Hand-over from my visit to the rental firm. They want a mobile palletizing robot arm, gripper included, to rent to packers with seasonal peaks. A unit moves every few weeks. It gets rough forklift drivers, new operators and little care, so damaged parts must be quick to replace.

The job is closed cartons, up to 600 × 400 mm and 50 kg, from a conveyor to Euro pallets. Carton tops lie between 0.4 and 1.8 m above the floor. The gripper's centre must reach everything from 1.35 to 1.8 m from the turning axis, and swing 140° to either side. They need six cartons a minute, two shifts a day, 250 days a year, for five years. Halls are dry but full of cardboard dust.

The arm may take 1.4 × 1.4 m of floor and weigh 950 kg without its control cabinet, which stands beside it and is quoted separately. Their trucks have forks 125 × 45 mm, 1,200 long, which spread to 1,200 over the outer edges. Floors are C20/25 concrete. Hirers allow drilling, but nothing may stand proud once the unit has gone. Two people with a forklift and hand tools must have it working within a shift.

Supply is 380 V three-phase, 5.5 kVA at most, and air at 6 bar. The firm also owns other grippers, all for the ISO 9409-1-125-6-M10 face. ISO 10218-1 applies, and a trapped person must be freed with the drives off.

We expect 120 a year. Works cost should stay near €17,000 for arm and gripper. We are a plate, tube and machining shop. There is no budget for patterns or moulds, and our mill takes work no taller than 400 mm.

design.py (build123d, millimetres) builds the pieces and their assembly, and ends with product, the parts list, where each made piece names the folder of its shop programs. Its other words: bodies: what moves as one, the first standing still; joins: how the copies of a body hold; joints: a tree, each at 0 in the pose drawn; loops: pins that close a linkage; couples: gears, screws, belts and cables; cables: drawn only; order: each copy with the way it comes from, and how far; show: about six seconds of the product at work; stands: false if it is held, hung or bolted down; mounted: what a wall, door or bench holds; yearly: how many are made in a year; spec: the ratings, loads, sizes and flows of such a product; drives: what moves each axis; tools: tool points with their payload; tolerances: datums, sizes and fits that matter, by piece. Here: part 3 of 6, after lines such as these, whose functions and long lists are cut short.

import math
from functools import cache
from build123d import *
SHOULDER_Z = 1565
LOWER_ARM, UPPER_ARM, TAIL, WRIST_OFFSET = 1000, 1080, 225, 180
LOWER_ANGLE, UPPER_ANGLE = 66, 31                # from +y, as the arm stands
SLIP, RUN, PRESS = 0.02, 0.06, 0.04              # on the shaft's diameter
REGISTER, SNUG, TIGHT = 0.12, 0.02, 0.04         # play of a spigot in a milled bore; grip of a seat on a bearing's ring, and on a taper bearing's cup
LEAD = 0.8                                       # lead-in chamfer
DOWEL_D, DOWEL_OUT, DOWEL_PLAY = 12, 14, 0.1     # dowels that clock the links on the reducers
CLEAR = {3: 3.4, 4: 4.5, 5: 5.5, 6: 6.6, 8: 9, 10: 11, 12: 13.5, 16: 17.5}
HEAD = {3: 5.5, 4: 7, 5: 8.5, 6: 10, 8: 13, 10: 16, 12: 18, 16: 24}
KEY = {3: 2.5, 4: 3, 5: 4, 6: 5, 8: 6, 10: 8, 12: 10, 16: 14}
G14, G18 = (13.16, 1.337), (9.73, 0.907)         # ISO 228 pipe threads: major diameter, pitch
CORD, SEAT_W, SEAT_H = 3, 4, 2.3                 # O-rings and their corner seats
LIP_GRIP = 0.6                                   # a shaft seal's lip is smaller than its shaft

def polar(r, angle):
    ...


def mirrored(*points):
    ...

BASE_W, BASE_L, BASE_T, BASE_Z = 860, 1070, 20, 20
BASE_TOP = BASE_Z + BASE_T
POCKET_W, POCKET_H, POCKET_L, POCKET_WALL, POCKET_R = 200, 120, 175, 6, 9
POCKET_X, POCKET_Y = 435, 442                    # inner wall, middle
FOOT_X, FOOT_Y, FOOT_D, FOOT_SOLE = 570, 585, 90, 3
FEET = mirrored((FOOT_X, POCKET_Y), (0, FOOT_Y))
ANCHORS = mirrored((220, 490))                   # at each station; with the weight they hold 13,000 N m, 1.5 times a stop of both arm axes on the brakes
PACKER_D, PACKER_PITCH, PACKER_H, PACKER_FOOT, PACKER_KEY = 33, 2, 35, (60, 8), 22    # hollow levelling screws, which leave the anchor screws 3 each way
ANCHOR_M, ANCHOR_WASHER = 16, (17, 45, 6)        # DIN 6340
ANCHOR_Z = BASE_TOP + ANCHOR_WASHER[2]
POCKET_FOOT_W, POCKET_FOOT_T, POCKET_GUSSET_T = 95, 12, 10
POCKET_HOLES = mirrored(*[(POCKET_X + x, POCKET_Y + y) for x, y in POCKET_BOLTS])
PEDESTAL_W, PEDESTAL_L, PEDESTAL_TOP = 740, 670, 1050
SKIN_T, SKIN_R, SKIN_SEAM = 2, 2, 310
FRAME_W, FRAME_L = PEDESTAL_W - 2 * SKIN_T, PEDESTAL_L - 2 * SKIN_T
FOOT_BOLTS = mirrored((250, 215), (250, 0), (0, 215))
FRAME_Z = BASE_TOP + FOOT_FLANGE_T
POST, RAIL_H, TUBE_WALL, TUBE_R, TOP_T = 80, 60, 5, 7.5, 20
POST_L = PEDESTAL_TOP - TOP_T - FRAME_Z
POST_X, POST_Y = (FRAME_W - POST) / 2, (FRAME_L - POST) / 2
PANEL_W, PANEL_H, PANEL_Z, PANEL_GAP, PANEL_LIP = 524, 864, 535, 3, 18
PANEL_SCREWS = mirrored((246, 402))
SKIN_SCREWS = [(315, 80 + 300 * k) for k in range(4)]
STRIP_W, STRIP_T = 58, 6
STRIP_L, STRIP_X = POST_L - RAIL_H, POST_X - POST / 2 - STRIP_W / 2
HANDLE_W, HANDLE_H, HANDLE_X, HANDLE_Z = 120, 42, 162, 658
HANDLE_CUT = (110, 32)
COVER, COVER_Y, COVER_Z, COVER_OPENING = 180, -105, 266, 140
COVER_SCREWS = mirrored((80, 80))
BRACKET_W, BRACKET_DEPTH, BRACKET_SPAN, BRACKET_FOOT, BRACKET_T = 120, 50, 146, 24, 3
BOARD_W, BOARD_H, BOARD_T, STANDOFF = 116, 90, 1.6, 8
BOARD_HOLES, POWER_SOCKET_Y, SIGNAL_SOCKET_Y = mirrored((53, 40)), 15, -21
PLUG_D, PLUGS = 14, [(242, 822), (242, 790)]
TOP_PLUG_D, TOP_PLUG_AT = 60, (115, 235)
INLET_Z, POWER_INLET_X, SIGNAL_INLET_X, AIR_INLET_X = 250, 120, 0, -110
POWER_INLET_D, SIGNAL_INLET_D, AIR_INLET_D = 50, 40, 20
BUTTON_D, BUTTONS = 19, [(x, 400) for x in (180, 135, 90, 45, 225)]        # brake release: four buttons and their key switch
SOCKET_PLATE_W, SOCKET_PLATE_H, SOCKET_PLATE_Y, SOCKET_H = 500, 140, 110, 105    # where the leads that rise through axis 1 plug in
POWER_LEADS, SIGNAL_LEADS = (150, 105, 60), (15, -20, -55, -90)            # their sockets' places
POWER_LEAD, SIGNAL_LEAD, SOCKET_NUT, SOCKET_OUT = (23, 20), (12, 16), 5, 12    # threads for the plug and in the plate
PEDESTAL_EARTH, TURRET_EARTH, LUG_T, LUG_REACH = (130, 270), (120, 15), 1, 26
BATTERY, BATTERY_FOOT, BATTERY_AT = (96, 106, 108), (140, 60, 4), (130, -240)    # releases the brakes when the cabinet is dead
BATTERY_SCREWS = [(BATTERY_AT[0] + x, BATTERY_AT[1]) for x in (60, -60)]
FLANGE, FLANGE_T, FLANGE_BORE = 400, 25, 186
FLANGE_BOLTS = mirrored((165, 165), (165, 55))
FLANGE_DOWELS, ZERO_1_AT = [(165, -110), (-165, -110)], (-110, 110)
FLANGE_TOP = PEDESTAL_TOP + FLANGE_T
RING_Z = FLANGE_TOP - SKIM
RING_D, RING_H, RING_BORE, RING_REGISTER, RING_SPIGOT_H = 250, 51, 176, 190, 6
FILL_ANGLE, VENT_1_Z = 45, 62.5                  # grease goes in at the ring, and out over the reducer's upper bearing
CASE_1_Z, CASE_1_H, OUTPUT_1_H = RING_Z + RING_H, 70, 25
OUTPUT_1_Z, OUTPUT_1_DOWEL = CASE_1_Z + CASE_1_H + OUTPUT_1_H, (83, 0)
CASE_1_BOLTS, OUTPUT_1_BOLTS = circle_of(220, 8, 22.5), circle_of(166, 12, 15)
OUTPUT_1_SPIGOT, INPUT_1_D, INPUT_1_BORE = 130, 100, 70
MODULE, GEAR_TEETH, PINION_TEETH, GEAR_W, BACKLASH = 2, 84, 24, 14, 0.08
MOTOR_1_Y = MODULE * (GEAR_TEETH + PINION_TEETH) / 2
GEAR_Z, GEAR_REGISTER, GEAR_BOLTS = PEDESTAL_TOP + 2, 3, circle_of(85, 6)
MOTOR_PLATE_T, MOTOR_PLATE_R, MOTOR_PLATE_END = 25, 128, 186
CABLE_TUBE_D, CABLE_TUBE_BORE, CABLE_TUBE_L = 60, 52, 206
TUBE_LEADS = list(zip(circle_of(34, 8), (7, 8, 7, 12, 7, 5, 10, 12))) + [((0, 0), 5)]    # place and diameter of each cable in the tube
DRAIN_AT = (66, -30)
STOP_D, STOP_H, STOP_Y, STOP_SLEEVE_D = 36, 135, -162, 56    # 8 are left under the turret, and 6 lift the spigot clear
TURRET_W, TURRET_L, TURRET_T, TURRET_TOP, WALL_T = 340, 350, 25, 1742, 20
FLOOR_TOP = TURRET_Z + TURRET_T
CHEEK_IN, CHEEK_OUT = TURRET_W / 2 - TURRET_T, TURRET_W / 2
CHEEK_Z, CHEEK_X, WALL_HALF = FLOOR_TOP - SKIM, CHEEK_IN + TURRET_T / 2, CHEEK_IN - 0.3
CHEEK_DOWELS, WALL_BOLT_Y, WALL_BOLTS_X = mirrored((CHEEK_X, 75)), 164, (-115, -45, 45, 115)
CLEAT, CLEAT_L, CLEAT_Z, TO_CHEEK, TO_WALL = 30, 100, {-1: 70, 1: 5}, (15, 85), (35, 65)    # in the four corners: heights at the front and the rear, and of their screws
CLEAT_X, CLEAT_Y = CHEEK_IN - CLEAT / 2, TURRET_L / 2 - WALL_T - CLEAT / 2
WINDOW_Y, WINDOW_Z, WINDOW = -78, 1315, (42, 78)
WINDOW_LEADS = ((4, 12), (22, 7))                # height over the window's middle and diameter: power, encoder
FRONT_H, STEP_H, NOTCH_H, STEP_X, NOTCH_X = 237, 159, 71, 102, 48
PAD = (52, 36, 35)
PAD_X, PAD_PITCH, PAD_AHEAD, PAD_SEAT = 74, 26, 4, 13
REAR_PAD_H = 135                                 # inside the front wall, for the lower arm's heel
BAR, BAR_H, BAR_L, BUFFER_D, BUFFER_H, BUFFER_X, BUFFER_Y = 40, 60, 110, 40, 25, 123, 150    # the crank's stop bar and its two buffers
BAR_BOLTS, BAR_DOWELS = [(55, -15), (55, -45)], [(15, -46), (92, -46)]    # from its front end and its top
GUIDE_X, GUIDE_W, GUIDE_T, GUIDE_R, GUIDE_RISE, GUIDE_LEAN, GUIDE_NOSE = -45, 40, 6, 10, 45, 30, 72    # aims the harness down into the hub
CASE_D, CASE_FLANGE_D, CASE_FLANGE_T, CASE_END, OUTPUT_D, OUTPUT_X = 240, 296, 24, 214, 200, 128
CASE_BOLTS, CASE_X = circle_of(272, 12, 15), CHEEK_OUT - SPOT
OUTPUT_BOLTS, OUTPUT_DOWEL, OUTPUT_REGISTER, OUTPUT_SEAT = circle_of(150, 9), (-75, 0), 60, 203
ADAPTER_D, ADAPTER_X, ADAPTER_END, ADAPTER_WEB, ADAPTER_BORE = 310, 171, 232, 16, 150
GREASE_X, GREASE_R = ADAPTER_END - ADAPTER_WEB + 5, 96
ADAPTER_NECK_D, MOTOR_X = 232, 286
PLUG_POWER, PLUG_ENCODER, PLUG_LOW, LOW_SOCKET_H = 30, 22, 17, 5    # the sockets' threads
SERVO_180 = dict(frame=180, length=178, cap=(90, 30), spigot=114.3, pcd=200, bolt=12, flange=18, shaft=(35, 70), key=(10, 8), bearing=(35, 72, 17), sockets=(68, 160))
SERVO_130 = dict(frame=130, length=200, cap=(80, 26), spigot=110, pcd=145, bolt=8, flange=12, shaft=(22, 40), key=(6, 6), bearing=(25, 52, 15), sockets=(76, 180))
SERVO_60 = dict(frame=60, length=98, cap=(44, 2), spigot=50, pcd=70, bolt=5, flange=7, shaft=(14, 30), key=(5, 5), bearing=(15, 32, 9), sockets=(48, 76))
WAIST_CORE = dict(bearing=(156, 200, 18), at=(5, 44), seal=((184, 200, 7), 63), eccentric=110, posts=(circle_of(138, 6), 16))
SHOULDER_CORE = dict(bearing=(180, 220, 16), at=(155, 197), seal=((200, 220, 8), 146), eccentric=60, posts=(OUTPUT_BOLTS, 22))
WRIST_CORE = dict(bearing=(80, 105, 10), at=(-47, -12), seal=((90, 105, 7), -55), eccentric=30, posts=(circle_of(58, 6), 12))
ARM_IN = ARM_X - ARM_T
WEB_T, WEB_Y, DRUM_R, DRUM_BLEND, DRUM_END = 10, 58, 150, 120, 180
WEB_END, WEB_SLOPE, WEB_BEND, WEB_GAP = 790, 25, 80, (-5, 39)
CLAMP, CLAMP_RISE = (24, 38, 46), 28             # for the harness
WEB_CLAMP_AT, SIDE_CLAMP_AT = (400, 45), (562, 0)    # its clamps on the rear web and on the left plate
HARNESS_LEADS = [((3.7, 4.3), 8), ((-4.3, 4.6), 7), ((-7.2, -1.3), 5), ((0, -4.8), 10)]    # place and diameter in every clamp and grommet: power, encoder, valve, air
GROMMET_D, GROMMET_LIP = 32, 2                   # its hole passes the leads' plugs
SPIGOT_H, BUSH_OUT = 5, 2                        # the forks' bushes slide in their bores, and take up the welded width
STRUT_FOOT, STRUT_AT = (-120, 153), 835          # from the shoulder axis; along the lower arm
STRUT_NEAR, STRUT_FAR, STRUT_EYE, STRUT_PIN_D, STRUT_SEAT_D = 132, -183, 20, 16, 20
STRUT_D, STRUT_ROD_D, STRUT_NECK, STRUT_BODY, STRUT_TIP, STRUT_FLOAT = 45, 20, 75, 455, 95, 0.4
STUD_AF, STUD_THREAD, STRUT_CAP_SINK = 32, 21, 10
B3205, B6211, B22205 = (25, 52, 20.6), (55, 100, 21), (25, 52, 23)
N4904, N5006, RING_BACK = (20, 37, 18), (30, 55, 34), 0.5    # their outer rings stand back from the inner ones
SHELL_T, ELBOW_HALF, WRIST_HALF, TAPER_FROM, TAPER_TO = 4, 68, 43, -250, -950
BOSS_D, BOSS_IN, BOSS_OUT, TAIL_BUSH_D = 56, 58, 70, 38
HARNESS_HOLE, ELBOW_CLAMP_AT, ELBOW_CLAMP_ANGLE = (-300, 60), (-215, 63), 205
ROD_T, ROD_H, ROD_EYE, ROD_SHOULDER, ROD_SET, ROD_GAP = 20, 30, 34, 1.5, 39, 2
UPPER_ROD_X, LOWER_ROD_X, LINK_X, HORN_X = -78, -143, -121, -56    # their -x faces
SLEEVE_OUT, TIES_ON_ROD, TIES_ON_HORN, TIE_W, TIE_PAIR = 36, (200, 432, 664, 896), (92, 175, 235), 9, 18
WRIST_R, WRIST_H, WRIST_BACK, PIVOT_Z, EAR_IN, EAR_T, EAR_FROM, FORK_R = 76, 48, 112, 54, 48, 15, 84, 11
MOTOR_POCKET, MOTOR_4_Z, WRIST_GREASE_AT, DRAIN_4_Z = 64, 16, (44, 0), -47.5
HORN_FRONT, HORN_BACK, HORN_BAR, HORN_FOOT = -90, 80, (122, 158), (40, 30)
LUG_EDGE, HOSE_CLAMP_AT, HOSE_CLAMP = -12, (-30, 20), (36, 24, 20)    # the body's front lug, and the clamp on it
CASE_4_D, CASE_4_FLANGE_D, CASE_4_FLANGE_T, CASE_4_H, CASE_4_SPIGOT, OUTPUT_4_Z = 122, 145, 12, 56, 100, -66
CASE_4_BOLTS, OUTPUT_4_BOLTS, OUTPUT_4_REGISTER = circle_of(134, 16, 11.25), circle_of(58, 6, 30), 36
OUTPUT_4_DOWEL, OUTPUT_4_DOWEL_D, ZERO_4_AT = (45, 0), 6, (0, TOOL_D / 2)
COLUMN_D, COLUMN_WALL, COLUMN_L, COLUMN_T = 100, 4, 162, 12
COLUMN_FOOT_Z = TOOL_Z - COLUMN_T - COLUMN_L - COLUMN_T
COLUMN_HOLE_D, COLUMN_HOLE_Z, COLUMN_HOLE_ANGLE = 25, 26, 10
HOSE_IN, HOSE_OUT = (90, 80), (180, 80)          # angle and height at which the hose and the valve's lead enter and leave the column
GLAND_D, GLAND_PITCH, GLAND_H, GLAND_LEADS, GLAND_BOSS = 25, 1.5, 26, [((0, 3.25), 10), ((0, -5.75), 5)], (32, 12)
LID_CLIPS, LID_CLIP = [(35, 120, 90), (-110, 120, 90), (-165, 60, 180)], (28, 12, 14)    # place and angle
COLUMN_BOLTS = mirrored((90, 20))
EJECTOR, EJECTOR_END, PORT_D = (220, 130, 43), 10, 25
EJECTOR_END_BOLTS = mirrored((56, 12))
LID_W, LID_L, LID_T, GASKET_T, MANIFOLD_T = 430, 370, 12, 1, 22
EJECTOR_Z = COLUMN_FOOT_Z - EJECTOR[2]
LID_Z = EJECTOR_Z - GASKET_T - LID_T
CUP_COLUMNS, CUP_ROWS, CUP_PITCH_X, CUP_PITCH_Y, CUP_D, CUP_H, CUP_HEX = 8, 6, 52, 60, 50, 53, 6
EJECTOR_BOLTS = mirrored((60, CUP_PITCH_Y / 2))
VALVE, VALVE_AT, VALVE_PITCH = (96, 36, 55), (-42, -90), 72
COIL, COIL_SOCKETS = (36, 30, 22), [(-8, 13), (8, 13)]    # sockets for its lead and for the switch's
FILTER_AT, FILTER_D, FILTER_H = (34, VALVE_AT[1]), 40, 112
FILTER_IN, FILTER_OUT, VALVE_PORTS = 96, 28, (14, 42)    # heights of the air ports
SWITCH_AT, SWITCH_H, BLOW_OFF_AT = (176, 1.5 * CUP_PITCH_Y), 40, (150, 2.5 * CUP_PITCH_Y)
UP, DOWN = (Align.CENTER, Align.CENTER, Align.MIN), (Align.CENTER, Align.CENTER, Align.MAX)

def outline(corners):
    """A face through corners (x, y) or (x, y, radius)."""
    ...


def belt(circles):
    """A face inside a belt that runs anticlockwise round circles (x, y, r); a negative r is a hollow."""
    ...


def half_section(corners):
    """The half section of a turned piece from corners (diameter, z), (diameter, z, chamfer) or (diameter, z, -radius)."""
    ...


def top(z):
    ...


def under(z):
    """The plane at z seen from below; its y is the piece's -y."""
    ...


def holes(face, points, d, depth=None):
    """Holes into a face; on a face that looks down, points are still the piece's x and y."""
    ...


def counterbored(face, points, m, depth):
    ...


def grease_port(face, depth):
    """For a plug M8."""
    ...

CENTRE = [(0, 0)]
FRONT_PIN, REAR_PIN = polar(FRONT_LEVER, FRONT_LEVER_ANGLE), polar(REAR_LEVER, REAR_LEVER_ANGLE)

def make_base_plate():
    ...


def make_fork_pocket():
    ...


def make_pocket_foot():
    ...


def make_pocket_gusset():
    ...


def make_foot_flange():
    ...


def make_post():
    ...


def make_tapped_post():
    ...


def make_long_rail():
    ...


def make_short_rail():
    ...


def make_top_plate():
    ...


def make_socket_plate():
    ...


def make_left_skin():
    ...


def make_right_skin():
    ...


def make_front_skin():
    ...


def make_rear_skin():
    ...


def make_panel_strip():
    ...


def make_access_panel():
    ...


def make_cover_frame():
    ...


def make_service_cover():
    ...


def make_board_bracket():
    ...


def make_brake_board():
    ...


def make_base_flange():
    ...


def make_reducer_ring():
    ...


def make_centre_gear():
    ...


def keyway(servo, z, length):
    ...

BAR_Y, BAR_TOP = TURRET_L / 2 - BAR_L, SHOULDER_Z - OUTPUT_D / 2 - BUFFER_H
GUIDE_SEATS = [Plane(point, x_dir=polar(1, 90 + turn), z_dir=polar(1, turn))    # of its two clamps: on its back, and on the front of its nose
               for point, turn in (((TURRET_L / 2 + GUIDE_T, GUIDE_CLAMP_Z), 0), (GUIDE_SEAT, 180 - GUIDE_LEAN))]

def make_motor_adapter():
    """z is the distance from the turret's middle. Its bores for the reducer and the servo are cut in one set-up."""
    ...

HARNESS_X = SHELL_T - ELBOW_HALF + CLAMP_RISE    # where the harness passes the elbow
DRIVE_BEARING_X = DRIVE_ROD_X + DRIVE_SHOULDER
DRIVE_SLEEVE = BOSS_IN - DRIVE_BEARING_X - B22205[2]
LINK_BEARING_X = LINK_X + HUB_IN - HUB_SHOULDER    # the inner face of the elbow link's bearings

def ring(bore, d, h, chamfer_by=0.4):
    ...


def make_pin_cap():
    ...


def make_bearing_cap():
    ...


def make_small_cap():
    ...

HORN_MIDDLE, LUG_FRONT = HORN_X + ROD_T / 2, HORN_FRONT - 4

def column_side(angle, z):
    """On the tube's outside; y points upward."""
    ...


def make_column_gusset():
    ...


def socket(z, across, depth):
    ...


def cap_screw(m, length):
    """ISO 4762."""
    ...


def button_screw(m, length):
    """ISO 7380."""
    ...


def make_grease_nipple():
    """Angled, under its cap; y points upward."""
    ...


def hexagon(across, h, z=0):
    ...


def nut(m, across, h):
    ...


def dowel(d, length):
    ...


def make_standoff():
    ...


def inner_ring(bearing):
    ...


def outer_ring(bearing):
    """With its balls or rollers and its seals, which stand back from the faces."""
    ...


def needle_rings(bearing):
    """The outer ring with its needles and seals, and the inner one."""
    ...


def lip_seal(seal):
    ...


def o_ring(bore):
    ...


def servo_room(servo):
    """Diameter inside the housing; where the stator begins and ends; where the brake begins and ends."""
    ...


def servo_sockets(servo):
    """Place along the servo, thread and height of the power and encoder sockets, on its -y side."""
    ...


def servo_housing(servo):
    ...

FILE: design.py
def servo_encoder(servo):
    z, d, bore = servo_room(servo)[4] + 4, servo["cap"][0] - 10, servo["bearing"][0] + 0.5
    end = servo["length"] + servo["cap"][1] - 3
    with BuildPart() as encoder:
        revolve(half_section([(bore, z), (d, z), (d, end, 1), (0, end), (0, z + 5.5), (bore, z + 5.5)]), Axis.Z)
    return encoder.part


def plug_sizes(d):
    """Of an angled plug: the length of its thread, its nut's diameter, its barrel's length; its gland's diameter, reach and height."""
    grip, nut_d, length, gland_d, reach = (LOW_SOCKET_H, d + 6, 15, 11, 18) if d == PLUG_LOW else (12, d + 12, 3 * d - (0 if d > 25 else 28), d, 1.5 * d)
    return grip, nut_d, length, gland_d, reach, length - gland_d / 2 - 3


def angled_plug(d):
    """Screwed on a socket at z = 0; the cable leaves toward +x."""
    grip, nut_d, length, gland_d, reach, height = plug_sizes(d)
    with BuildPart() as plug:
        revolve(half_section([(d, -grip), (nut_d, -grip, 1), (nut_d, grip - 2, 1), (nut_d - 6, grip - 2), (nut_d - 6, length, grip / 3), (0, length), (0, 0), (d, 0)]), Axis.Z)
        with Locations(Plane.YZ), Locations((0, height)):
            Cylinder(gland_d / 2, reach, align=UP)
    return plug.part


def straight_plug(d):
    """Screwed on a socket at z = 0; the cable leaves at z = 2.5 d."""
    with BuildPart() as plug:
        revolve(half_section([(d, -8), (d + 3, -8, 0.5), (d + 3, 1.5 * d), (0.7 * d, 2.5 * d), (0, 2.5 * d), (0, 0), (d, 0)]), Axis.Z)
    return plug.part


def lead_socket(d, m):
    """Screwed into the socket plate, whose front is z = 0."""
    with BuildPart() as part:
        hexagon(m + 6, SOCKET_NUT)
        revolve(half_section([(0, -SOCKET_OUT), (m, -SOCKET_OUT, 1), (m, 1), (d, 1), (d, SOCKET_NUT + SOCKET_OUT, 0.5), (0, SOCKET_NUT + SOCKET_OUT)]), Axis.Z)
    return part.part


# ================================================================ bought: reducers
# Liquid gasket closes the grease rooms' flat faces: on the motor plate, the shoulder reducers' outputs and under the wrist servo
def disc_room(core):
    return core["at"][0] + core["bearing"][2], core["at"][1]


def pin_ring(core):
    """The inside of a case, downward: a bearing's seat, the ring that the discs roll in, the other seat."""
    d, (low, high) = core["bearing"][1], disc_room(core)
    return [(d, high), (d - 8, high), (d - 8, low), (d, low)]


def posts(core):
    (points, d), (low, high) = core["posts"], disc_room(core)
    with Locations(top(low - 1)), Locations(*points):
        Cylinder(d / 2, high - low + 2, align=UP)


def cycloid_disc(core):
    (points, d), (low, high) = core["posts"], disc_room(core)
    with BuildPart() as disc:
        Cylinder(core["bearing"][1] / 2 - 5, (high - low) / 2 - 0.7, align=UP)
        holes(top(0), CENTRE, core["eccentric"] + 0.2)
        holes(top(0), points, d + 3)
    return disc.part

def make_waist_case():
    with BuildPart() as case:
        revolve(half_section([(180, -SPIGOT_H), (RING_REGISTER - RUN, -SPIGOT_H, LEAD), (RING_REGISTER - RUN, 0), (RING_D, 0, 1), (RING_D, CASE_1_H, 1), (200, CASE_1_H),
                              *pin_ring(WAIST_CORE), (200, 5), (192, 5), (192, 2), (180, 2)]), Axis.Z)
        holes(under(0), CASE_1_BOLTS, 12, 24)
        grease_port(Plane((-RING_D / 2, 0, VENT_1_Z), z_dir=(-1, 0, 0)), 28)
    return case.part


WAIST_TOP, INPUT_1_Z = CASE_1_H + OUTPUT_1_H, GEAR_Z + GEAR_W - GEAR_REGISTER - CASE_1_Z


def make_waist_output():
    spigot, hub, d, (low, high) = OUTPUT_1_SPIGOT - REGISTER, INPUT_1_D + 0.1, WAIST_CORE["bearing"][0], disc_room(WAIST_CORE)
    with BuildPart() as output:
        revolve(half_section([(INPUT_1_BORE, high), (d, high), (d, 62), (d + 10, 62), (d + 10, 62.5), (184, 62.5), (184, CASE_1_H + 1), (RING_D - 4, CASE_1_H + 1, 1), (RING_D - 4, WAIST_TOP, 1), (spigot, WAIST_TOP),
                              (spigot, WAIST_TOP + SPIGOT_H, LEAD), (CABLE_TUBE_D, WAIST_TOP + SPIGOT_H, LEAD), (CABLE_TUBE_D, WAIST_TOP - 24), (INPUT_1_BORE, WAIST_TOP - 24)]), Axis.Z)
        posts(WAIST_CORE)
        revolve(half_section([(hub, 3), (d + 10, 3), (d + 10, 5), (d, 5), (d, low), (hub, low)]), Axis.Z)
        holes(top(WAIST_TOP), OUTPUT_1_BOLTS, 12, 24)
        holes(top(WAIST_TOP), [OUTPUT_1_DOWEL], DOWEL_D + DOWEL_PLAY, DOWEL_OUT + 2)
    return output.part


def make_waist_input():
    d, eccentric, (low, high) = INPUT_1_D - SLIP, WAIST_CORE["eccentric"], disc_room(WAIST_CORE)
    with BuildPart() as hub:
        revolve(half_section([(INPUT_1_BORE, INPUT_1_Z), (d, INPUT_1_Z, LEAD), (d, low + 0.1), (eccentric, low + 0.1), (eccentric, high - 0.1), (INPUT_1_BORE, high - 0.1)]), Axis.Z)
        holes(under(INPUT_1_Z), GEAR_BOLTS, 5, 14)
    return hub.part


def make_shoulder_case():
    """z is the distance from the turret's middle."""
    d, spigot, seat, bore = CASE_D - REGISTER, CASE_D - SLIP, CASE_X + CASE_FLANGE_T, SHOULDER_CORE["bearing"][1]
    with BuildPart() as case:
        revolve(half_section([(bore, CHEEK_IN), (d, CHEEK_IN, 1), (d, CASE_X), (CASE_FLANGE_D, CASE_X, 1), (CASE_FLANGE_D, seat, 1), (spigot, seat), (spigot, CASE_END, 1), (bore, CASE_END), *pin_ring(SHOULDER_CORE)]), Axis.Z)
        holes(top(seat), CASE_BOLTS, CLEAR[12])
    return case.part


def make_shoulder_output():
    d, first, (low, high) = SHOULDER_CORE["bearing"][0], SHOULDER_CORE["at"][0], disc_room(SHOULDER_CORE)
    with BuildPart() as output:
        revolve(half_section([(0, OUTPUT_X + 8), (OUTPUT_REGISTER, OUTPUT_X + 8), (OUTPUT_REGISTER, OUTPUT_X, LEAD), (OUTPUT_D, OUTPUT_X, 1), (OUTPUT_D, first), (d, first), (d, low), (0, low)]), Axis.Z)
        posts(SHOULDER_CORE)
        revolve(half_section([(50.1, high), (d, high), (d, CASE_END - 1), (d + 10, CASE_END - 1), (d + 10, CASE_END), (50.1, CASE_END)]), Axis.Z)
        counterbored(top(CASE_END), OUTPUT_BOLTS, 12, CASE_END - OUTPUT_SEAT)
        holes(under(OUTPUT_X), [OUTPUT_DOWEL], DOWEL_D + DOWEL_PLAY, DOWEL_OUT + 2)
    return output.part


def reducer_input(core, servo, neck, flange_z, end):
    """Keyed on the servo's shaft."""
    (d, reach), eccentric, (low, high) = servo["shaft"], core["eccentric"], disc_room(core)
    with BuildPart() as shaft:
        revolve(half_section([(0, low + 0.1), (eccentric, low + 0.1), (eccentric, high - 0.1), (neck, high - 0.1), (neck, end, 0.5), (d, end, LEAD), (d, flange_z - reach - 1), (0, flange_z - reach - 1)]), Axis.Z)
        keyway(servo, flange_z - reach, reach)
    return shaft.part


def make_wrist_case():
    d, bore = CASE_4_SPIGOT - SLIP, WRIST_CORE["bearing"][1]
    with BuildPart() as case:
        revolve(half_section([(bore, -CASE_4_H), (CASE_4_D, -CASE_4_H, 1), (CASE_4_D, -CASE_4_FLANGE_T), (CASE_4_FLANGE_D, -CASE_4_FLANGE_T, 0.5), (CASE_4_FLANGE_D, 0, 0.5), (d, 0), (d, SPIGOT_H, LEAD),
                              (92, SPIGOT_H), (92, -2), (bore, -2), *pin_ring(WRIST_CORE)]), Axis.Z)
        holes(top(0), CASE_4_BOLTS, CLEAR[6])
        grease_port(Plane((-CASE_4_D / 2, 0, DRAIN_4_Z), z_dir=(-1, 0, 0)), 12)
    return case.part


def make_wrist_output():
    d, first, (low, high) = WRIST_CORE["bearing"][0], WRIST_CORE["at"][0], disc_room(WRIST_CORE)
    with BuildPart() as output:
        revolve(half_section([(0, OUTPUT_4_Z + 6), (OUTPUT_4_REGISTER, OUTPUT_4_Z + 6), (OUTPUT_4_REGISTER, OUTPUT_4_Z, LEAD), (CASE_4_D - 2, OUTPUT_4_Z, 1), (CASE_4_D - 2, -CASE_4_H - 1), (d + 10, -CASE_4_H - 1),
                              (d + 10, first), (d, first), (d, low), (0, low)]), Axis.Z)
        posts(WRIST_CORE)
        revolve(half_section([(24.1, high), (d, high), (d, -2), (d + 6, -2), (d + 6, 2), (24.1, 2)]), Axis.Z)
        holes(under(OUTPUT_4_Z), OUTPUT_4_BOLTS, 8, 18)
        holes(under(OUTPUT_4_Z), [OUTPUT_4_DOWEL], OUTPUT_4_DOWEL_D + DOWEL_PLAY, 7)
    return output.part


def disc_heights(core):
    low, high = disc_room(core)
    return low + 0.1, (low + high) / 2 + 0.6


# ================================================================ bought: struts, feet, fittings, gripper parts
def strut_eye(length):
    """About its pin (z); the shank points to +x."""
    with BuildPart() as eye:
        Cylinder(16, STRUT_EYE)
        with Locations(Plane.YZ.offset(12)):
            Cylinder(8, length - 12, align=UP)
        with Locations(Plane.YZ.offset(32)):
            Cone(9, 13, length - 32, align=UP)
        Hole(STRUT_PIN_D / 2)
    return eye.part


def make_strut_tube():
    with BuildPart() as tube:
        revolve(half_section([(0, 0), (STRUT_D, 0, 3), (STRUT_D, STRUT_BODY, 3), (STRUT_ROD_D + 0.1, STRUT_BODY), (STRUT_ROD_D + 0.1, STRUT_BODY - 40), (STRUT_D - 6, STRUT_BODY - 40), (STRUT_D - 6, 12), (0, 12)]), Axis.Z)
    return tube.part


def make_strut_rod():
    """With its piston; z = 0 is the shoulder of its eye."""
    length = 222
    with BuildPart() as rod:
        revolve(half_section([(0, -length - 15), (STRUT_D - 6.1, -length - 15), (STRUT_D - 6.1, -length), (STRUT_ROD_D, -length), (STRUT_ROD_D, -12), (27, -12, 1), (27, 0, 1), (0, 0)]), Axis.Z)
    return rod.part


def make_levelling_foot():
    """Set by its hexagon, from the side."""
    with BuildPart() as foot:
        revolve(half_section([(0, FOOT_SOLE), (FOOT_D, FOOT_SOLE), (FOOT_D, 10, 3), (20, 10), (20, BASE_TOP - 2, 1.5), (0, BASE_TOP - 2)]), Axis.Z)
        hexagon(30, 6, 10)
    return foot.part


def make_foot_sole():
    with BuildPart() as sole:
        Cylinder(FOOT_D / 2, FOOT_SOLE, align=UP)
    return sole.part


def make_anchor_packer():
    """Screwed down on to the floor by a key from above, once the robot is level."""
    d, h = PACKER_FOOT
    with BuildPart() as packer:
        revolve(half_section([(0, 0), (d, 0), (d, h, 1), (PACKER_D, h), (PACKER_D, PACKER_H, 1), (0, PACKER_H)]), Axis.Z)
        socket(PACKER_H, PACKER_KEY, PACKER_H)
    return packer.part


def make_floor_anchor():
    """A socket screw in a drop-in anchor, which stays flush in the floor when the robot is moved on."""
    with BuildPart() as anchor:
        revolve(half_section([(0, -ANCHOR_Z), (ANCHOR_M, -ANCHOR_Z), (ANCHOR_M, 0), (HEAD[ANCHOR_M], 0), (HEAD[ANCHOR_M], ANCHOR_M, 1.5), (0, ANCHOR_M)]), Axis.Z)
        socket(ANCHOR_M, KEY[ANCHOR_M], ANCHOR_M / 2)
    return anchor.part


def make_stop_pad():
    with BuildPart() as pad:
        Box(*PAD, align=UP)
        fillet(pad.faces().sort_by(Axis.Z)[-1].edges(), 2)
        counterbored(top(PAD[2]), [(s * PAD_PITCH / 2, PAD_AHEAD) for s in (1, -1)], 6, PAD[2] - PAD_SEAT)
    return pad.part


def make_crank_buffer():
    with BuildPart() as buffer:
        revolve(half_section([(0, -18), (10, -18, 0.6), (10, 0), (BUFFER_D, 0), (BUFFER_D, BUFFER_H, 2), (0, BUFFER_H)]), Axis.Z)
    return buffer.part


def buffer_sleeve(pin_d, d, length):
    """Stretched on to its pin."""
    return ring(pin_d - LIP_GRIP, d, length, 1.5)


def make_handle():
    """Snaps into a cut-out; z = 0 is the panel's outer face."""
    w, h = HANDLE_CUT
    with BuildPart() as handle:
        with BuildSketch():
            RectangleRounded(HANDLE_W, HANDLE_H, 5)
        extrude(amount=2.5)
        with BuildSketch():
            RectangleRounded(w - 0.3, h - 0.3, 3)
        extrude(amount=-20)
        for s in (1, -1):
            extrude(Plane.XZ * outline([(s * (w / 2 - 1), -SKIN_T), (s * (w / 2 + 0.6), -SKIN_T), (s * (w / 2 - 1), -9)]), 6, both=True)
        with BuildSketch(top(2.5)):
            RectangleRounded(w - 4, h - 4, 2)
        extrude(amount=-20.5, mode=Mode.SUBTRACT)
        with Locations((0, h / 2 - 6, 1)):
            Box(w - 4, 8, 3)
    return handle.part


def hole_plug(d, sheet):
    """A snap-in plug for a hole d in that sheet."""
    with BuildPart() as plug:
        revolve(half_section([(d - 1, -sheet - 4), (d + 0.8, -sheet), (d - 0.2, -sheet), (d - 0.2, 0), (d + 5, 0), (d + 5, 2.5, 1.2), (0, 2.5), (0, 0), (d - 3, 0), (d - 3, -sheet - 4)]), Axis.Z)
    return plug.part


def make_top_plug():
    d = TOP_PLUG_D + LIP_GRIP
    with BuildPart() as plug:
        revolve(half_section([(d - 6, -12), (d, -12, 1.5), (d, 0), (d + 6, 0), (d + 6, 3, 1.5), (0, 3), (0, 0), (d - 6, 0)]), Axis.Z)
    return plug.part


def inlet(d, bore):
    """A bulkhead connector; z = 0 is the skin's outer face."""
    with BuildPart() as part:
        revolve(half_section([(0, -30), (d, -30, 1), (d, 0), (d + 12, 0), (d + 12, 4, 1), (d, 4), (d, 24, 1), (bore, 24), (bore, 6), (0, 6)]), Axis.Z)
    return part.part


def make_earth_lug():
    with BuildPart() as lug:
        extrude(belt([(0, 0, 6), (LUG_REACH - 10, 0, 3)]), LUG_T)
        with Locations(Plane.YZ.offset(LUG_REACH - 12)), Locations((0, 3.6)):
            Cylinder(3.5, 12, align=UP)
        holes(top(LUG_T), CENTRE, 6.4)
    return lug.part


def make_tube_grommet():
    """Grips every cable where it enters the turning tube, so that they twist in the free length below."""
    d = CABLE_TUBE_BORE + LIP_GRIP
    with BuildPart() as grommet:
        revolve(half_section([(0, -3), (CABLE_TUBE_D - 2, -3, 1), (CABLE_TUBE_D - 2, 0), (d, 0), (d, 22, 1.5), (0, 22)]), Axis.Z)
        for place, size in TUBE_LEADS:
            holes(top(22), [place], size)
    return grommet.part


def make_window_grommet():
    w, h = WINDOW
    with BuildPart() as grommet:
        with BuildSketch():
            RectangleRounded(w, h, 8)
        extrude(amount=TURRET_T)
        with BuildSketch(top(-2), top(TURRET_T)):    # lips
            RectangleRounded(w + 1.6, h + 1.6, 8.8)
        extrude(amount=2)
        for z, d in WINDOW_LEADS:
            holes(top(0), [(0, z)], d)
    return grommet.part


def make_harness_clamp():
    """Its rubber insert has a bore for each lead, and grips it. The two halves as one"""
    with BuildPart() as clamp:
        Box(*CLAMP, align=UP)
        for (y, z), d in HARNESS_LEADS:
            holes(Plane.YZ, [(y, CLAMP_RISE + z)], d)
        holes(under(0), CENTRE, 6, 12)
    return clamp.part


def harness_grommet(sheet):
    """It grips each lead; z = 0 is the outer face, and the sleeve is tied on its spigot."""
    d, lip = GROMMET_D, GROMMET_LIP
    with BuildPart() as grommet:
        revolve(half_section([(0, -sheet - lip), (d + 1.6, -sheet - lip, 1), (d + 1.6, -sheet), (d, -sheet), (d, 0), (d + 6, 0), (d + 6, lip), (d - 2, lip), (d - 2, 6 * lip, 1), (0, 6 * lip)]), Axis.Z)
        for place, size in HARNESS_LEADS:
            holes(top(0), [place], size)
    return grommet.part


def twin_bores(size):
    return [(s * size[0] * 0.28, size[2] / 2) for s in (1, -1)]


def twin_clamp(size, m, leads):
    """For two leads along y, with its screw between them. The two halves as one"""
    with BuildPart() as clamp:
        Box(*size, align=UP)
        fillet(clamp.edges().filter_by(Axis.Y).group_by(Axis.Z)[-1], size[2] / 3)
        for place, d in zip(twin_bores(size), leads):
            holes(Plane.XZ, [place], d)
        holes(top(size[2]), CENTRE, CLEAR[m])
    return clamp.part


def make_hose_gland():
    with BuildPart() as gland:
        hexagon(GLAND_D + 4, 6)
        revolve(half_section([(0, -8), (GLAND_D, -8, 1), (GLAND_D, 6), (GLAND_D + 4, 6), (GLAND_D + 4, GLAND_H, -5), (0, GLAND_H)]), Axis.Z)
        for place, d in GLAND_LEADS:
            holes(top(0), [place], d)
    return gland.part


def make_column_grommet():
    """As it lies in the tube's wall, on +x."""
    outside, d = COLUMN_D / 2, COLUMN_HOLE_D
    with BuildPart() as grommet:
        for across, low, high in ((d + 1.6, outside - COLUMN_WALL - GROMMET_LIP, outside - COLUMN_WALL), (d, outside - COLUMN_WALL, outside), (d + 5, outside, outside + GROMMET_LIP)):
            with BuildPart(mode=Mode.PRIVATE) as layer:
                with Locations(Plane.YZ):
                    Cylinder(across / 2, COLUMN_D, align=UP)
                Cylinder(high, COLUMN_D, mode=Mode.INTERSECT)
                Cylinder(low, COLUMN_D, mode=Mode.SUBTRACT)
            add(layer.part)
        holes(Plane.YZ.offset(outside), CENTRE, d - 6)
    return grommet.part


def make_release_button():
    """z = 0 is the skin's outer face."""
    with BuildPart() as button:
        revolve(half_section([(0, -28), (BUTTON_D, -28, 1), (BUTTON_D, 0), (BUTTON_D + 4, 0), (BUTTON_D + 4, 3, 1), (15, 3), (15, 1), (14, 1), (14, 2), (0, 2)]), Axis.Z)
    return button.part


def make_key_switch():
    with BuildPart() as switch:
        add(make_release_button())
        with BuildSketch(top(2)):    # keyway
            Rectangle(2, 8)
        extrude(amount=-10, mode=Mode.SUBTRACT)
    return switch.part


def make_release_battery():
    """In a steel case with two feet."""
    with BuildPart() as battery:
        Box(*BATTERY, align=UP)
        chamfer(battery.faces().sort_by(Axis.Z)[-1].edges(), 2)
        Box(*BATTERY_FOOT, align=UP)
        holes(top(BATTERY_FOOT[2]), [(x - BATTERY_AT[0], y - BATTERY_AT[1]) for x, y in BATTERY_SCREWS], CLEAR[6])
    return battery.part


def make_cable_tie():
    """Round a bar of the rods' section and the sleeve that lies on it."""
    def loop(out):
        return belt([(s * (ROD_T / 2 - 0.01), -ROD_H / 2 + 0.01, 0.03 + out) for s in (-1, 1)] + [(0, (ROD_H + SLEEVE_OUT) / 2, SLEEVE_OUT / 2 + out)])
    with BuildPart() as tie:
        extrude(loop(1.5), TIE_W / 2, both=True)
        with Locations((0, ROD_H / 2 + SLEEVE_OUT + 3, 0)):
            Box(10, 6, TIE_W + 3)
        extrude(loop(0), TIE_W, both=True, mode=Mode.SUBTRACT)
    return tie.part


def make_cup_fitting():
    with BuildPart() as fitting:
        hexagon(17, -CUP_HEX)
        revolve(half_section([(0, -14), (11, -14), (11, 0), (G14[0], 0), (G14[0], 9.5, 0.8), (0, 9.5)]), Axis.Z)
        Hole(3)
    return fitting.part


def make_cup():
    wall, neck, folds = 2.8, 8, 2
    d, pitch = 11 + 2 * wall, (CUP_H - neck) / (folds + 0.6)
    outside = [(d, -CUP_HEX), (d, -CUP_HEX - neck)]
    for k in range(folds):
        z = -CUP_HEX - neck - k * pitch
        outside += [(CUP_D - 4, z - 0.45 * pitch), (CUP_D - 4, z - 0.55 * pitch), (d + 12, z - pitch)]
    outside += [(CUP_D, -CUP_HEX - CUP_H)]
    with BuildPart() as cup:
        revolve(half_section(outside + [(x - 2 * wall, z) for x, z in outside[::-1]]), Axis.Z)
    return cup.part


def make_ejector_body():
    length, w, h = EJECTOR
    with BuildPart() as body:
        Box(*EJECTOR, align=UP)
        holes(Plane.YZ, [(0, h / 2)], 28)
        holes(Plane.YZ, [(s * 41, h / 2) for s in (1, -1)], 10)
        for x in (length / 2, 12 - length / 2):
            holes(Plane.YZ.offset(x), [(y, h / 2 + z) for y, z in EJECTOR_END_BOLTS], 5, 12)
        holes(under(0), CENTRE, PORT_D, h / 2)
        holes(under(0), EJECTOR_BOLTS, 8, 16)
        holes(top(h), COLUMN_BOLTS, 8, 16)
    return body.part


def make_ejector_end():
    _, w, h = EJECTOR
    with BuildPart() as end:
        Box(w, h, EJECTOR_END, align=UP)
        chamfer(end.faces().sort_by(Axis.Z)[-1].edges(), 1)
        counterbored(top(EJECTOR_END), EJECTOR_END_BOLTS, 5, 5)
        holes(top(EJECTOR_END), mirrored((24, 0)), 18, 4)
        with Locations((0, 0, EJECTOR_END)):
            Cylinder(7, 5, align=UP)
    return end.part


def make_valve():
    length, w, h = VALVE
    with BuildPart() as valve:
        Box(*VALVE, align=UP)
        fillet(valve.edges().filter_by(Axis.Z), 3)
        with Locations((0, 0, h)):    # coil
            Box(*COIL, align=UP)
        with Locations(Plane.YZ.offset(-COIL[0] / 2)), Locations(*[(y, h + z) for y, z in COIL_SOCKETS]):
            Cylinder(SIGNAL_LEAD[0] / 2, SOCKET_OUT, align=DOWN)
        with Locations(Plane.YZ.offset(-length / 2)), Locations(*[(0, z) for z in VALVE_PORTS]):    # push-in outlets
            Cylinder(8, 12, align=DOWN)
        holes(Plane.YZ.offset(length / 2), [(0, FILTER_OUT)], 10, 8)
        holes(top(h), mirrored((VALVE_PITCH / 2, 0)), CLEAR[4])
    return valve.part


def make_filter():
    with BuildPart() as part:
        revolve(half_section([(0, -11), (8, -11, 0.6), (8, 0), (FILTER_D - 8, 0), (FILTER_D - 8, 52), (FILTER_D, 54), (FILTER_D, FILTER_H, 3), (0, FILTER_H)]), Axis.Z)
        with Locations(Plane.YZ), Locations((0, FILTER_IN)):    # push-in inlet
            Cylinder(8, FILTER_D / 2 + 8, align=DOWN)
        holes(Plane.ZY.offset(FILTER_D / 2 - 4), [(FILTER_OUT, 0)], 10, 8)
    return part.part


def make_vacuum_switch():
    with BuildPart() as switch:
        hexagon(17, 8)
        revolve(half_section([(0, -8), (G18[0], -8, 0.6), (G18[0], 8), (26, 8), (26, SWITCH_H, 2), (12, SWITCH_H), (12, SWITCH_H + SOCKET_OUT, 1), (0, SWITCH_H + SOCKET_OUT)]), Axis.Z)
    return switch.part


def make_blow_off_elbow():
    with BuildPart() as elbow:
        hexagon(17, 8)
        revolve(half_section([(0, -8), (G18[0], -8, 0.6), (G18[0], 8), (18, 8), (18, 44, 4), (0, 44)]), Axis.Z)
        with Locations(Plane.XZ), Locations((0, 33)):
            Cylinder(9, 30, align=DOWN)
    return elbow.part


# ================================================================ where the links stand
def moved(point, by):
    return point[0] + by[0], point[1] + by[1]


def side(point, angle=0):
    """The frame of a link: about a pivot (y, z), its x at that angle from +y, its z along the product's +x."""
    return Pos(0, *point) * Plane.YZ.location * Rot(0, 0, angle)


SHOULDER = (0, SHOULDER_Z)
ELBOW = moved(SHOULDER, polar(LOWER_ARM, LOWER_ANGLE))
WRIST = moved(ELBOW, polar(-UPPER_ARM, UPPER_ANGLE))
CRANK_END, TAIL_END = (moved(p, polar(TAIL, UPPER_ANGLE)) for p in (SHOULDER, ELBOW))
LUG, LINK_REAR, LINK_FRONT, HORN_TOP = moved(SHOULDER, REAR_PIN), moved(ELBOW, REAR_PIN), moved(ELBOW, FRONT_PIN), moved(WRIST, FRONT_PIN)
STRUT_LOW, STRUT_HIGH = moved(SHOULDER, STRUT_FOOT), moved(SHOULDER, polar(STRUT_AT, LOWER_ANGLE))
STRUT_L = math.dist(STRUT_LOW, STRUT_HIGH)
STRUT_ANGLE = math.degrees(math.atan2(STRUT_HIGH[1] - STRUT_LOW[1], STRUT_HIGH[0] - STRUT_LOW[0]))
HAND_Y, HAND_Z = WRIST[0] - WRIST_OFFSET, WRIST[1] - PIVOT_Z
FLIP, HALF_TURN = Rot(180, 0, 0), Rot(0, 0, 180)
NEAR = side(SHOULDER)
SIDES = (NEAR, HALF_TURN * NEAR)
LOWER, CRANK, UPPER = side(SHOULDER, LOWER_ANGLE), side(SHOULDER, UPPER_ANGLE), side(ELBOW, UPPER_ANGLE)
OUTPUTS = (CRANK, LOWER * FLIP)
UPPER_ROD, HAND = side(HORN_TOP, UPPER_ANGLE), Pos(0, HAND_Y, HAND_Z)
STRUTS = [side(STRUT_LOW, STRUT_ANGLE) * Pos(0, 0, x) for x in (STRUT_NEAR, STRUT_FAR)]
MOTOR_1 = Pos(0, MOTOR_1_Y, PEDESTAL_TOP - MOTOR_PLATE_T) * FLIP * Rot(0, 0, -90)
MOTORS = [s * Pos(0, 0, MOTOR_X) for s in SIDES]
MOTOR_4 = HAND * Pos(0, 0, MOTOR_4_Z)
FRONT_FACE = Plane.XZ.location                   # x, y up, z toward -y
COVER_FACE = Pos(PEDESTAL_W / 2, COVER_Y, COVER_Z) * Plane.YZ.location
BOARD = COVER_FACE * Pos(0, 0, -SKIN_T - STRIP_T - BRACKET_DEPTH)
POCKETS = [Pos(sx * POCKET_X, sy * POCKET_Y, BASE_TOP) * Rot(0, 0, 90 - 90 * sx) for sx in (1, -1) for sy in (1, -1)]
INLETS = [Pos(x, PEDESTAL_L / 2, INLET_Z) * Rot(-90, 0, 0) for x in (POWER_INLET_X, SIGNAL_INLET_X, AIR_INLET_X)]
BUTTON_PLACES = [Pos(x, PEDESTAL_L / 2, z) * Rot(-90, 0, 0) for x, z in BUTTONS]
SOCKET_PLATE = Pos(0, SOCKET_PLATE_Y + STRIP_T, FRAME_Z) * FRONT_FACE
POWER_SOCKETS, SIGNAL_SOCKETS = ([SOCKET_PLATE * Pos(x, SOCKET_H, STRIP_T) for x in places] for places in (POWER_LEADS, SIGNAL_LEADS))
STOP_POST, GUIDE = Pos(0, STOP_Y, FLANGE_TOP), NEAR * Pos(0, 0, GUIDE_X)
PADS = [*[Pos(s * PAD_X, (WALL_T - TURRET_L) / 2 - PAD_AHEAD, FLOOR_TOP + STEP_H) for s in (1, -1)], Pos(PAD_X, WALL_T - TURRET_L / 2, FLOOR_TOP + REAR_PAD_H) * Rot(-90, 0, 0)]
ARM_CLAMPS = [LOWER * Pos(WEB_CLAMP_AT[0], WEB_T - WEB_Y, WEB_CLAMP_AT[1]) * Rot(-90, 0, 0), LOWER * Pos(*SIDE_CLAMP_AT, -ARM_IN)]
GUIDE_CLAMPS = [GUIDE * seat.location for seat in GUIDE_SEATS]
ELBOW_CLAMP = UPPER * Pos(*ELBOW_CLAMP_AT, SHELL_T - ELBOW_HALF) * Rot(0, 0, ELBOW_CLAMP_ANGLE)
END_PLATE = LOWER * Pos(WEB_END, sum(WEB_GAP) / 2, 0) * Rot(0, 90, 0)
END_GROMMET = END_PLATE * Pos(-HARNESS_X, 0, WEB_T) * Rot(0, 0, 90)
CLEATS = [(sx, sy, Pos(sx * CLEAT_X, sy * CLEAT_Y, FLOOR_TOP + z)) for sy, z in CLEAT_Z.items() for sx in (1, -1)]
STOP_BAR = Pos(CHEEK_IN, BAR_Y, BAR_TOP)
VALVE_Z, LID_TOP = COLUMN_FOOT_Z + COLUMN_T, LID_Z + LID_T
WRIST_CLAMP = HAND * Pos(HOSE_CLAMP_AT[0], LUG_FRONT, HOSE_CLAMP_AT[1]) * FRONT_FACE
HOSE_GLAND = HAND * Pos(0, 0, VALVE_Z) * column_side(*HOSE_IN).location * Pos(0, 0, GLAND_BOSS[1] - 2 * COLUMN_WALL)
CLIP_PLACES = [HAND * Pos(x, y, LID_TOP) * Rot(0, 0, angle) for x, y, angle in LID_CLIPS]


def pivot(point, x, way=1):
    """On a pivot's axis at x, with z pointing to +x or -x."""
    return side(point) * Pos(0, 0, x) * (Rot(0, 0, 0) if way > 0 else FLIP)


def spread(frame, points, z, way=1):
    return [frame * Pos(x, y, z) * (Rot(0, 0, 0) if way > 0 else FLIP) for x, y in points]


def stacked(frames, heights):
    return [frame * Pos(0, 0, z) for frame in frames for z in heights]


def plug_places(motor, servo, turns):
    return [motor * Pos(0, -servo["frame"] / 2 - h, z) * Rot(90, 0, 0) * Rot(0, 0, turn) for (z, _, h), turn in zip(servo_sockets(servo), turns)]


PLUG_PLACES = [plug_places(MOTOR_1, SERVO_130, (90, 90)), *[plug_places(m, SERVO_180, (-125, -150)) for m in MOTORS]]
WRIST_PLUGS = plug_places(MOTOR_4, SERVO_60, (0, 0))
POWER_LEAD_PLUGS = stacked(POWER_SOCKETS, [SOCKET_NUT + SOCKET_OUT])
SIGNAL_PLUGS = [*stacked(SIGNAL_SOCKETS, [SOCKET_NUT + SOCKET_OUT]), HAND * Pos(*SWITCH_AT, LID_TOP + SWITCH_H + SOCKET_OUT),
                *[HAND * Pos(*VALVE_AT, VALVE_Z + VALVE[2]) * pivot(place, -COIL[0] / 2 - SOCKET_OUT, -1) for place in COIL_SOCKETS]]
# the levelling rods' pivots: place, the way the pin points, the rod's -x face
ROD_PIVOTS = [(HORN_TOP, -1, UPPER_ROD_X), (LINK_REAR, -1, LOWER_ROD_X), (LUG, 1, LOWER_ROD_X), (LINK_FRONT, 1, UPPER_ROD_X)]
PIN_CAPS = [pivot(LINK_REAR, LINK_X + ROD_T), pivot(LINK_FRONT, LINK_X, -1), pivot(CRANK_END, DRIVE_BEARING_X - DRIVE_SLEEVE, -1), pivot(TAIL_END, BOSS_OUT), pivot(TAIL_END, -BOSS_OUT - BUSH_OUT, -1)]
BEARING_CAPS = [pivot(p, rod + ROD_T / 2 + way * (ROD_T / 2 + ROD_GAP), way) for p, way, rod in ROD_PIVOTS]
THRUST_WASHERS = [pivot(p, rod + ROD_T / 2 + k * way * (ROD_T / 2 + ROD_GAP), -k * way) for p, way, rod in ROD_PIVOTS for k in (-1, 1)]    # on the pin's side, then on the cap's
EYE_FACE = (STRUT_EYE + STRUT_FLOAT) / 2
SMALL_CAPS = [pivot(STRUT_LOW, CHEEK_OUT - STRUT_CAP_SINK), pivot(STRUT_LOW, -CHEEK_IN - STRUT_CAP_SINK), pivot(STRUT_LOW, STRUT_NEAR - EYE_FACE, -1), pivot(STRUT_LOW, STRUT_FAR - EYE_FACE, -1),
              pivot(STRUT_HIGH, STRUT_NEAR + EYE_FACE), pivot(STRUT_HIGH, STRUT_FAR - EYE_FACE, -1), pivot(ELBOW, LINK_BEARING_X - 2 * B3205[2], -1)]
WRIST_CAPS = [pivot(WRIST, EAR_IN + EAR_T), pivot(WRIST, -EAR_IN - EAR_T - BUSH_OUT, -1)]
LINK_BEARINGS = [pivot(ELBOW, LINK_BEARING_X - k * B3205[2], -1) for k in (0, 1)]
TAPER = math.atan2(ELBOW_HALF - WRIST_HALF, TAPER_FROM - TAPER_TO)
HARNESS_BUSH = UPPER * Pos(*HARNESS_HOLE, -ELBOW_HALF + (TAPER_FROM - HARNESS_HOLE[0]) * math.tan(TAPER)) * Rot(0, math.degrees(TAPER), 0) * FLIP

TIES = [*[UPPER_ROD * Pos(x + s * TIE_PAIR / 2, ROD_SET, UPPER_ROD_X + ROD_T / 2) * Rot(0, 90, 0) for x in TIES_ON_ROD for s in (1, -1)],
        *[HAND * Pos(HORN_MIDDLE, HORN_FRONT + ROD_H / 2, z) * HALF_TURN for z in TIES_ON_HORN]]
EJECTOR_ENDS = [HAND * pivot((0, EJECTOR_Z + EJECTOR[2] / 2), way * EJECTOR[0] / 2, way) for way in (1, -1)]
GREASE_PLUGS = [*[s * Pos(0, k * ADAPTER_D / 2, GREASE_X) * Rot(-90 * k, 0, 0) for s in SIDES for k in (1, -1)],
                Pos(*DRAIN_AT, PEDESTAL_TOP - MOTOR_PLATE_T) * FLIP, HAND * Pos(*WRIST_GREASE_AT, WRIST_H),
                pivot((0, CASE_1_Z + VENT_1_Z), -RING_D / 2, -1), HAND * pivot((0, DRAIN_4_Z), -CASE_4_D / 2, -1)]
DOWELS = [*[Pos(x, y, PEDESTAL_TOP - TOP_T) for x, y in FLANGE_DOWELS], Pos(*OUTPUT_1_DOWEL, OUTPUT_1_Z - DOWEL_OUT), CRANK * Pos(*OUTPUT_DOWEL, OUTPUT_X + DOWEL_OUT) * FLIP,
          *spread(Pos(), CHEEK_DOWELS, CHEEK_Z + DOWEL_OUT, -1), *[STOP_BAR * pivot(p, DOWEL_OUT, -1) for p in BAR_DOWELS]]
EARTH_POINTS = [Pos(*PEDESTAL_EARTH, FRAME_Z) * Rot(0, 0, -90), Pos(*TURRET_EARTH, FLOOR_TOP) * Rot(0, 0, 90)]
PINION = Pos(0, MOTOR_1_Y, GEAR_Z) * Rot(0, 0, 90)
GEAR = Rot(0, 0, 180 / GEAR_TEETH)

if __name__ == "__main__":
    gusset, column_gusset, foot, pocket, post = make_pocket_gusset(), make_column_gusset(), make_pocket_foot(), make_fork_pocket(), make_post()
    cup, cup_fitting, tie, pin_cap, bearing_cap, small_cap = make_cup(), make_cup_fitting(), make_cable_tie(), make_pin_cap(), make_bearing_cap(), make_small_cap()
    shoulder_housing, adapter, (needle_outer, needle_inner) = servo_housing(SERVO_180), make_motor_adapter(), needle_rings(N4904)
    assembly = Compound(children=[
        Pos(0, 0, BASE_Z) * make_base_plate(),  # Base plate-1
        *[Pos(x, y, 0) * make_levelling_foot() for x, y in FEET],  # Levelling foot
        *[Pos(x, y, 0) * make_foot_sole() for x, y in FEET],  # Foot sole
        *[Pos(x, y, 0) * make_anchor_packer() for x, y in ANCHORS],  # Anchor packer
        *[Pos(x, y, BASE_TOP) * ring(*ANCHOR_WASHER) for x, y in ANCHORS],  # Anchor washer
        *[Pos(x, y, ANCHOR_Z) * make_floor_anchor() for x, y in ANCHORS],  # Floor anchor
        *[p * Pos(POCKET_W / 2, 0, POCKET_H / 2) * FRONT_FACE * pocket for p in POCKETS],  # Fork pocket
        *[p * foot for p in POCKETS],  # Pocket foot
        *[p * Pos(0, POCKET_GUSSET_T / 2, POCKET_FOOT_T) * FRONT_FACE * gusset for p in POCKETS],  # Pocket gusset
        *[Pos(x, y, BASE_TOP + POCKET_FOOT_T) * cap_screw(12, 30) for x, y in POCKET_HOLES],  # Pocket screw
        Pos(0, 0, BASE_TOP) * make_foot_flange(),  # Foot flange-1
        *[p * cap_screw(12, 35) for p in spread(Pos(), FOOT_BOLTS, BASE_Z, -1)],  # Pedestal screw
        Pos(POST_X, POST_Y, FRAME_Z + POST_L / 2) * make_tapped_post(),  # Tapped post-1
        *[Pos(x, y, FRAME_Z + POST_L / 2) * post for x, y in mirrored((POST_X, POST_Y))[1:]],  # Post
        *[Pos(0, s * POST_Y, FRAME_Z + POST_L - RAIL_H / 2) * Plane.YZ.location * make_long_rail() for s in (1, -1)],  # Long rail
        *[Pos(s * POST_X, 0, FRAME_Z + POST_L - RAIL_H / 2) * FRONT_FACE * make_short_rail() for s in (1, -1)],  # Short rail
        Pos(0, 0, PEDESTAL_TOP - TOP_T) * make_top_plate(),  # Top plate-1
        Pos(*TOP_PLUG_AT, PEDESTAL_TOP) * make_top_plug(),  # Top plug-1
        *[p * dowel(DOWEL_D, 30) for p in DOWELS],  # Dowel
        SOCKET_PLATE * make_socket_plate(),  # Socket plate-1
        *[p * lead_socket(*POWER_LEAD) for p in POWER_SOCKETS],  # Power lead socket
        *[p * lead_socket(*SIGNAL_LEAD) for p in SIGNAL_SOCKETS],  # Signal lead socket
        *[p * straight_plug(POWER_LEAD[0]) for p in POWER_LEAD_PLUGS],  # Power lead plug
        *[p * straight_plug(SIGNAL_LEAD[0]) for p in SIGNAL_PLUGS],  # Signal plug
        Pos(STRIP_X, STRIP_T - FRAME_L / 2, FRAME_Z) * FRONT_FACE * make_panel_strip(),  # Panel strip-1
        Pos(-STRIP_X, -FRAME_L / 2, FRAME_Z) * HALF_TURN * FRONT_FACE * make_panel_strip(),  # Panel strip-2
        Pos(PEDESTAL_W / 2, 0, FRAME_Z) * make_right_skin(),  # Right skin-1
        HALF_TURN * Pos(PEDESTAL_W / 2, 0, FRAME_Z) * make_left_skin(),  # Left skin-1
        Pos(0, -FRAME_L / 2, FRAME_Z) * FRONT_FACE * make_front_skin(),  # Front skin-1
        Pos(0, PEDESTAL_L / 2, FRAME_Z) * FRONT_FACE * make_rear_skin(),  # Rear skin-1
        Pos(0, -PEDESTAL_L / 2, PANEL_Z) * Rot(0, -90, 0) * make_access_panel(),  # Access panel-1
        *[Pos(s * HANDLE_X, -PEDESTAL_L / 2, HANDLE_Z) * FRONT_FACE * make_handle() for s in (1, -1)],  # Panel handle
        *[p * button_screw(6, 8) for p in spread(Pos(0, 0, PANEL_Z) * FRONT_FACE, PANEL_SCREWS, PEDESTAL_L / 2)],  # Panel screw
        COVER_FACE * Pos(0, 0, -SKIN_T - STRIP_T) * make_cover_frame(),  # Cover frame-1
        COVER_FACE * make_service_cover(),  # Service cover-1
        *[p * button_screw(5, 10) for p in spread(COVER_FACE, COVER_SCREWS, SKIN_T)],  # Cover screw
        BOARD * Rot(0, 0, 90) * Rot(90, 0, 0) * make_board_bracket(),  # Board bracket-1
        *[p * make_standoff() for p in spread(BOARD, BOARD_HOLES, 0)],  # Board standoff
        BOARD * Pos(0, 0, STANDOFF) * make_brake_board(),  # Brake board-1
        *[p * cap_screw(3, 6) for p in spread(BOARD, BOARD_HOLES, STANDOFF + BOARD_T)],  # Board screw
        *[pivot(p, PEDESTAL_W / 2) * hole_plug(PLUG_D, SKIN_T) for p in PLUGS],  # Skin plug
        *[pivot(p, PEDESTAL_W / 2) * button_screw(5, 8) for p in SKIN_SCREWS],  # Skin screw
        INLETS[0] * inlet(POWER_INLET_D, POWER_INLET_D - 6),  # Power connector-1
        INLETS[0] * Pos(0, 0, -SKIN_T - 6) * nut(POWER_INLET_D, 60, 6),  # Power connector nut-1
        INLETS[1] * inlet(SIGNAL_INLET_D, SIGNAL_INLET_D - 6),  # Signal connector-1
        INLETS[1] * Pos(0, 0, -SKIN_T - 6) * nut(SIGNAL_INLET_D, 50, 6),  # Signal connector nut-1
        *[p * make_release_button() for p in BUTTON_PLACES[:4]],  # Brake release button
        BUTTON_PLACES[4] * make_key_switch(),  # Release key switch-1
        *[p * Pos(0, 0, -SKIN_T - 4) * nut(BUTTON_D, 24, 4) for p in BUTTON_PLACES],  # Button nut
        INLETS[2] * inlet(AIR_INLET_D, 10),  # Air bulkhead-1
        INLETS[2] * Pos(0, 0, -SKIN_T - 6) * nut(AIR_INLET_D, 27, 6),  # Air bulkhead nut-1
        *[p * make_earth_lug() for p in EARTH_POINTS],  # Earth lug
        *[p * Pos(0, 0, LUG_T) * cap_screw(6, 12) for p in EARTH_POINTS],  # Earth screw
        Pos(*BATTERY_AT, FRAME_Z) * make_release_battery(),  # Release battery-1
        *[Pos(x, y, FRAME_Z + BATTERY_FOOT[2]) * cap_screw(6, 12) for x, y in BATTERY_SCREWS],  # Battery screw

        Pos(0, 0, PEDESTAL_TOP) * make_base_flange(),  # Base flange-1
        *[Pos(x, y, FLANGE_TOP) * cap_screw(16, 45) for x, y in FLANGE_BOLTS],  # Flange screw
        Pos(0, 0, RING_Z) * Rot(0, 0, FILL_ANGLE) * make_reducer_ring(),  # Reducer ring-1
        Rot(0, 0, FILL_ANGLE) * pivot((0, RING_Z + RING_H / 2), RING_D / 2) * make_grease_nipple(),  # Grease nipple-1
        Pos(0, 0, RING_Z - SEAT_H / 2) * o_ring(FLANGE_BORE),  # Ring O-ring-1
        Pos(0, 0, CASE_1_Z - SEAT_H / 2) * o_ring(RING_REGISTER),  # Waist O-ring-1
        MOTOR_1 * Pos(0, 0, -SEAT_H / 2) * o_ring(SERVO_130["spigot"]),  # Waist servo O-ring-1
        Pos(0, 0, CASE_1_Z) * make_waist_case(),  # Waist reducer case-1
        Pos(0, 0, CASE_1_Z) * make_waist_output(),  # Waist reducer output-1
        Pos(0, 0, CASE_1_Z) * GEAR * make_waist_input(),  # Waist reducer input-1
        *[p * outer_ring(WAIST_CORE["bearing"]) for p in stacked([Pos(0, 0, CASE_1_Z)], WAIST_CORE["at"])],  # Waist main bearing outer ring
        *[p * inner_ring(WAIST_CORE["bearing"]) for p in stacked([Pos(0, 0, CASE_1_Z)], WAIST_CORE["at"])],  # Waist main bearing inner ring
        *[p * cycloid_disc(WAIST_CORE) for p in stacked([Pos(0, 0, CASE_1_Z)], disc_heights(WAIST_CORE))],  # Waist cycloid disc
        *[p * lip_seal(WAIST_CORE["seal"][0]) for p in stacked([Pos(0, 0, CASE_1_Z)], WAIST_CORE["seal"][1:])],  # Waist reducer shaft seal
        *[p * cap_screw(12, 80) for p in spread(Pos(), CASE_1_BOLTS, PEDESTAL_TOP + 13, -1)],  # Waist case screw
        Pos(0, 0, GEAR_Z) * GEAR * make_centre_gear(),  # Centre gear-1
        *[p * cap_screw(5, 16) for p in spread(GEAR, GEAR_BOLTS, GEAR_Z + 5.5, -1)],  # Gear screw, thread lock
